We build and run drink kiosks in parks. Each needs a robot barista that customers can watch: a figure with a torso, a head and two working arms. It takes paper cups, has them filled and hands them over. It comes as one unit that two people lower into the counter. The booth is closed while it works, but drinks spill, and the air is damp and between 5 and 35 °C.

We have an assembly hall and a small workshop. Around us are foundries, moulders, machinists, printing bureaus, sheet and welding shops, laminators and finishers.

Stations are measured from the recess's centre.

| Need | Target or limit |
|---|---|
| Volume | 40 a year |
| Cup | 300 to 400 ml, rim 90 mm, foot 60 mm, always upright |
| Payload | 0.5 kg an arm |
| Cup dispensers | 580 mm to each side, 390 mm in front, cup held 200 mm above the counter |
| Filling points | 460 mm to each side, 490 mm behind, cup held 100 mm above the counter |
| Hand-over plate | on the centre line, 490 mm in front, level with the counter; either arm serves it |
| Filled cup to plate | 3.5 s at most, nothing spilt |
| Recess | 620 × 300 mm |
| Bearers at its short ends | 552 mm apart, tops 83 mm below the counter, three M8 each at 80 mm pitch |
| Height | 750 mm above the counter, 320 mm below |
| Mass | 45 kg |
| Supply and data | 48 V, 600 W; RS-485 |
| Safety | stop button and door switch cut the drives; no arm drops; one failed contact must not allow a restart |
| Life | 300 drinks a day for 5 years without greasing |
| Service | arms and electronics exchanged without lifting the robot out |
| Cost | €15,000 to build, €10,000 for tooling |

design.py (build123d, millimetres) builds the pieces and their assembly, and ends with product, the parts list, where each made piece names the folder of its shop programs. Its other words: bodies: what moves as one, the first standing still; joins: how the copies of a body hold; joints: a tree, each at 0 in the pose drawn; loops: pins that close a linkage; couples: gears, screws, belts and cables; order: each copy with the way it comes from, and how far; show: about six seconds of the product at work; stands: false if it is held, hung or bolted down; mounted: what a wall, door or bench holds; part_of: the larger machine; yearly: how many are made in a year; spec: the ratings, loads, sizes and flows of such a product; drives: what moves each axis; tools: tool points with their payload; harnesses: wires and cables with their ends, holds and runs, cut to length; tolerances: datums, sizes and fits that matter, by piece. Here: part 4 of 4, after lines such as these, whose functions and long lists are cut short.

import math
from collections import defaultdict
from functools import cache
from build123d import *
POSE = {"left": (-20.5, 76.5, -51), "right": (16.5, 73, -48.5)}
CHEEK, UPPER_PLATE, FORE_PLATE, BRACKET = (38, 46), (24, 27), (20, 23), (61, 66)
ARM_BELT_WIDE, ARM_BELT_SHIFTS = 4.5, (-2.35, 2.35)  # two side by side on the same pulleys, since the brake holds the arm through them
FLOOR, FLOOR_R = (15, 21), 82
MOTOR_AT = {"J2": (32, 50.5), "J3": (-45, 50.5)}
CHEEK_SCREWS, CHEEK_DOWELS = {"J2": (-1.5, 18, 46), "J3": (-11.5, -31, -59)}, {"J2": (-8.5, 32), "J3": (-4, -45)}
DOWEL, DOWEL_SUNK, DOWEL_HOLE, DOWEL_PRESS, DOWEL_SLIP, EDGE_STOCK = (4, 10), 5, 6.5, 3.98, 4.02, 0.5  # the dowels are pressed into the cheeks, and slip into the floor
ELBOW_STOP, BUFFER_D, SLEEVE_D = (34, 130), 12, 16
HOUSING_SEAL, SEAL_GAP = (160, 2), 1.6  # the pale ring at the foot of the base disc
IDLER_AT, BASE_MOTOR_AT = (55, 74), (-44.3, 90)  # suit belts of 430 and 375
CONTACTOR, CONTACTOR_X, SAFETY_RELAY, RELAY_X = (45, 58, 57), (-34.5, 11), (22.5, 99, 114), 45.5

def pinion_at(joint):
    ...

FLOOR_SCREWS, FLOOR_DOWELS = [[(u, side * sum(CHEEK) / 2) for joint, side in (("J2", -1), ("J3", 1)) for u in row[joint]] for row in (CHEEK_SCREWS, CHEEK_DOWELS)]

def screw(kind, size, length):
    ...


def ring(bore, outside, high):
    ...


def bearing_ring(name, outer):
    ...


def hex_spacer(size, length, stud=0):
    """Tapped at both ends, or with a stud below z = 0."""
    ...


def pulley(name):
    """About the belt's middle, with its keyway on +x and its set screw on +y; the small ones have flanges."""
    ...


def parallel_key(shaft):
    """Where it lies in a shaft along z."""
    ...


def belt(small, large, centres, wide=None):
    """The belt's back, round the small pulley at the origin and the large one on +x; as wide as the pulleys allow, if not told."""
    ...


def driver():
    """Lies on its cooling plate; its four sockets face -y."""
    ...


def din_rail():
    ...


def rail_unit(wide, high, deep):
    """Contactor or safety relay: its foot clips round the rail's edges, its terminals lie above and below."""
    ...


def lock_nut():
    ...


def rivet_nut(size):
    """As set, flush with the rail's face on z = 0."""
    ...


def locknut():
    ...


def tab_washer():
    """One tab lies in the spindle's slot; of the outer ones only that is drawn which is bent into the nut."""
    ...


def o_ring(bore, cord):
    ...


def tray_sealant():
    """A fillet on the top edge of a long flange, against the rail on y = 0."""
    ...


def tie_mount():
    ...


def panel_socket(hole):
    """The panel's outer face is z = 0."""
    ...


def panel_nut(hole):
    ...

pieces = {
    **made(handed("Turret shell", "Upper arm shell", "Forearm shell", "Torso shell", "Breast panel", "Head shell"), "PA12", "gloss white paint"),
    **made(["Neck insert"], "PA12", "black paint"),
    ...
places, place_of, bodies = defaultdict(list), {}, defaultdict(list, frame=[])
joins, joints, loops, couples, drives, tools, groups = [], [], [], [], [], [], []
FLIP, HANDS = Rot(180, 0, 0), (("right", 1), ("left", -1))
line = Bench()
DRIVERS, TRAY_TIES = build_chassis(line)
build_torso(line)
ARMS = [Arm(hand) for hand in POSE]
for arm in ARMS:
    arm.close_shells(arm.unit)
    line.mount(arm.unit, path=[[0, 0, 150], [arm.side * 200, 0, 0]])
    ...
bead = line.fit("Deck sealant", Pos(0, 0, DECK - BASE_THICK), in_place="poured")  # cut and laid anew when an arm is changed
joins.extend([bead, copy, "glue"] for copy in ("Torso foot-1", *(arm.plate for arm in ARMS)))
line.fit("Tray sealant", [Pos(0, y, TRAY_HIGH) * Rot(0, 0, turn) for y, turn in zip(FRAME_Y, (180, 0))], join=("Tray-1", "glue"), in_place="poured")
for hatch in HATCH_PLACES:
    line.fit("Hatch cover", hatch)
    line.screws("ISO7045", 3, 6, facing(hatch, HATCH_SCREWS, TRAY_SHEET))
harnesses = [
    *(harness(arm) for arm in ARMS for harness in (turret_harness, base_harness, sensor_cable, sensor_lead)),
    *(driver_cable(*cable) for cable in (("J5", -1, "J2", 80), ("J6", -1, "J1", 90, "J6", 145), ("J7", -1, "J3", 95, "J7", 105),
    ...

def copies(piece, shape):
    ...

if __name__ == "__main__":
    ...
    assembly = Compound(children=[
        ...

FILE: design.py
        *copies("Housing seal", o_ring(*HOUSING_SEAL)),  # Housing seal
        *copies("Key 3x3x12", parallel_key(8)),  # Key 3x3x12
        *copies("Key 4x4x14", parallel_key(12)),  # Key 4x4x14
        *copies("Key 6x4x16", parallel_key(45)),  # Key 6x4x16
        *copies("Lock nut M5", lock_nut()),  # Lock nut M5
        *copies("Locknut", locknut()),  # Locknut
        *copies("Motor driver", driver()),  # Motor driver
        *copies("Motor pillar", hex_spacer(5, 30)),  # Motor pillar
        *copies("Panel nut M16", panel_nut(16)),  # Panel nut M16
        *copies("Panel nut M20", panel_nut(20)),  # Panel nut M20
        *copies("Power socket", panel_socket(20)),  # Power socket
        *copies("Rivet nut M4", rivet_nut(4)),  # Rivet nut M4
        *copies("Rivet nut M5", rivet_nut(5)),  # Rivet nut M5
        *copies("Rivet nut M8", rivet_nut(8)),  # Rivet nut M8
        *copies("Safety relay", rail_unit(*SAFETY_RELAY)),  # Safety relay
        *copies("Second base belt", belt("Countershaft pulley small", "Spindle pulley", math.hypot(*IDLER_AT))),  # Second base belt
        *copies("Shoulder belt", belt("Arm motor pulley", "Shoulder pulley", math.dist(MOTOR_AT["J2"], pinion_at("J2")), ARM_BELT_WIDE)),  # Shoulder belt
        *copies("Shoulder pulley", pulley("Shoulder pulley")),  # Shoulder pulley
        *copies("Spindle pulley", pulley("Spindle pulley")),  # Spindle pulley
        *copies("Stop buffer", ring(8, BUFFER_D, 5)),  # Stop buffer
        *copies("Stop sleeve", ring(10, SLEEVE_D, 9)),  # Stop sleeve
        *copies("Stop socket", panel_socket(16)),  # Stop socket
        *copies("Tab washer", tab_washer()),  # Tab washer
        *copies("Tie mount", tie_mount()),  # Tie mount
        *copies("Top-hat rail", din_rail()),  # Top-hat rail
        *copies("Tray sealant", tray_sealant()),  # Tray sealant
        *copies("Upper arm standoff", hex_spacer(4, 2 * UPPER_PLATE[0])),  # Upper arm standoff
        *copies("Bearing 6001 inner ring", bearing_ring("6001", outer=False)),  # Bearing 6001 inner ring
        *copies("Bearing 6001 outer ring", bearing_ring("6001", outer=True)),  # Bearing 6001 outer ring
        *copies("Bearing 6002 inner ring", bearing_ring("6002", outer=False)),  # Bearing 6002 inner ring
        *copies("Bearing 6002 outer ring", bearing_ring("6002", outer=True)),  # Bearing 6002 outer ring
        *copies("Bearing 6010 inner ring", bearing_ring("6010", outer=False)),  # Bearing 6010 inner ring
        *copies("Bearing 6010 outer ring", bearing_ring("6010", outer=True)),  # Bearing 6010 outer ring
        *copies("Bearing 608 inner ring", bearing_ring("608", outer=False)),  # Bearing 608 inner ring
        *copies("Bearing 608 outer ring", bearing_ring("608", outer=True)),  # Bearing 608 outer ring
        *copies("Bearing F625 inner ring", bearing_ring("F625", outer=False)),  # Bearing F625 inner ring
        *copies("Bearing F625 outer ring", bearing_ring("F625", outer=True)),  # Bearing F625 outer ring
        *copies("Bearing F6901 inner ring", bearing_ring("F6901", outer=False)),  # Bearing F6901 inner ring
        *copies("Bearing F6901 outer ring", bearing_ring("F6901", outer=True)),  # Bearing F6901 outer ring
        *copies("Bearing 6902 inner ring", bearing_ring("6902", outer=False)),  # Bearing 6902 inner ring
        *copies("Bearing 6902 outer ring", bearing_ring("6902", outer=True)),  # Bearing 6902 outer ring
        *copies("Distance ring 5x8x2", ring(5, 8, 2)),  # Distance ring 5x8x2
        *copies("Shim 12x18x1", ring(12, 18, 1)),  # Shim 12x18x1
        *copies("Shim 15x21x1", ring(15, 21, 1)),  # Shim 15x21x1
        *copies("Washer 4.3x12x1", ring(4.3, 12, 1)),  # Washer 4.3x12x1
        *copies("Washer 5.3x15x1.2", ring(5.3, 15, 1.2)),  # Washer 5.3x15x1.2
        *copies("Washer 6.4x18x1.6", ring(6.4, 18, 1.6)),  # Washer 6.4x18x1.6
        *copies("Button screw M3x8, thread lock", screw("ISO7380", 3, 8)),  # Button screw M3x8, thread lock
        *copies("Button screw M4x10, thread lock", screw("ISO7380", 4, 10)),  # Button screw M4x10, thread lock
        *copies("Button screw M4x12, thread lock", screw("ISO7380", 4, 12)),  # Button screw M4x12, thread lock
        *copies("Button screw M5x12, thread lock", screw("ISO7380", 5, 12)),  # Button screw M5x12, thread lock
        *copies("Button screw M5x16, thread lock", screw("ISO7380", 5, 16)),  # Button screw M5x16, thread lock
        *copies("Button screw M6x12, thread lock", screw("ISO7380", 6, 12)),  # Button screw M6x12, thread lock
        *copies("Cap screw M3x12, thread lock", screw("ISO4762", 3, 12)),  # Cap screw M3x12, thread lock
        *copies("Cap screw M3x20, thread lock", screw("ISO4762", 3, 20)),  # Cap screw M3x20, thread lock
        *copies("Cap screw M3x8, thread lock", screw("ISO4762", 3, 8)),  # Cap screw M3x8, thread lock
        *copies("Cap screw M4x12, thread lock", screw("ISO4762", 4, 12)),  # Cap screw M4x12, thread lock
        *copies("Cap screw M5x10, thread lock", screw("ISO4762", 5, 10)),  # Cap screw M5x10, thread lock
        *copies("Cap screw M5x16, thread lock", screw("ISO4762", 5, 16)),  # Cap screw M5x16, thread lock
        *copies("Cap screw M5x20, thread lock", screw("ISO4762", 5, 20)),  # Cap screw M5x20, thread lock
        *copies("Cap screw M5x8, thread lock", screw("ISO4762", 5, 8)),  # Cap screw M5x8, thread lock
        *copies("Countersunk screw M4x12, thread lock", screw("ISO10642", 4, 12)),  # Countersunk screw M4x12, thread lock
        *copies("Collar screw M3x25", screw("DIN 967", 3, 25)),  # Collar screw M3x25
        *copies("Collar screw M3x35", screw("DIN 967", 3, 35)),  # Collar screw M3x35
        *copies("Flanged button screw M3x6, thread lock", screw("ISO 7380-2", 3, 6)),  # Flanged button screw M3x6, thread lock
        *copies("Flanged button screw M4x16, thread lock", screw("ISO 7380-2", 4, 16)),  # Flanged button screw M4x16, thread lock
        *copies("Flanged button screw M5x12, thread lock", screw("ISO 7380-2", 5, 12)),  # Flanged button screw M5x12, thread lock
        *copies("Pan screw M3x12, thread lock", screw("ISO7045", 3, 12)),  # Pan screw M3x12, thread lock
        *copies("Pan screw M3x16, thread lock", screw("ISO7045", 3, 16)),  # Pan screw M3x16, thread lock
        *copies("Pan screw M3x20, thread lock", screw("ISO7045", 3, 20)),  # Pan screw M3x20, thread lock
        *copies("Pan screw M3x25, thread lock", screw("ISO7045", 3, 25)),  # Pan screw M3x25, thread lock
        *copies("Pan screw M3x6", screw("ISO7045", 3, 6)),  # Pan screw M3x6
        *copies("Set screw M3x5, thread lock", screw("ISO4026", 3, 5)),  # Set screw M3x5, thread lock
        *copies("Set screw M4x5, thread lock", screw("ISO4026", 4, 5)),  # Set screw M4x5, thread lock
        *copies("Tapping screw 2.9x13", screw("TAPPING", 2.9, 13)),  # Tapping screw 2.9x13
    ])


def go(seconds, **poses):
    return {"move": {f"{hand} J{k + 1}": pose[k] - POSE[hand][k] for hand, pose in poses.items() for k in range(3)}, "seconds": seconds}


product = {
    "name": "Dual-arm robot barista",
    "yearly": 40,
    "pieces": pieces,
    "bodies": bodies,
    "joins": joins,
    "joints": joints,
    "loops": loops,
    "couples": couples,
    "drives": drives,
    "tools": tools,
    "harnesses": harnesses,
    "tolerances": {"Turret floor": {"features": [{"at": [*at, sum(FLOOR) / 2], "size": "H7", "position": 0.03} for at in FLOOR_DOWELS]},
                   **{f"Cheek {hand}": {"features": [{"at": [u, FLOOR[1] + DOWEL_SUNK / 2, side * sum(CHEEK) / 2], "position": 0.03} for u in CHEEK_DOWELS[joint]]}
                      for (hand, side), joint in zip(HANDS, CHEEK_DOWELS)}},
    "order": groups + line.steps,
    # Each arm takes a cup under its dispenser, has it filled behind the robot, sets it on the counter, 45 above the deck, sinks its ring and draws it off.
    "show": [{"light": True, "seconds": 0.2},
             go(0.8, left=(-48, 58, -14), right=(40, 80, -20)),
             go(1.3, left=(-150, 40, -26), right=(48, 58, -14)),
             go(1.5, left=(-25, 70, -25), right=(150, 40, -26)),
             go(0.6, left=(20, 55, -41)),
             go(0.4, left=(20, 46, -49), right=(122, 50, -28)),
             go(0.4, left=(20, 56, -58), right=(92, 62, -26)),
             go(0.9, left=POSE["left"], right=(25, 70, -25)),
             go(0.6, right=(-20, 55, -41)),
             go(0.4, right=(-20, 46, -49)),
             go(0.4, right=(-20, 56, -58)),
             go(0.6, right=POSE["right"])],
    "stands": False,
    "mounted": ["Short rail-1", "Short rail-2"],
    "part_of": "drink kiosk",
    "spec": {"grams": 35000, "volts": 48, "watts": 600},  # the supply's rating; the robot draws 380 W at most
}
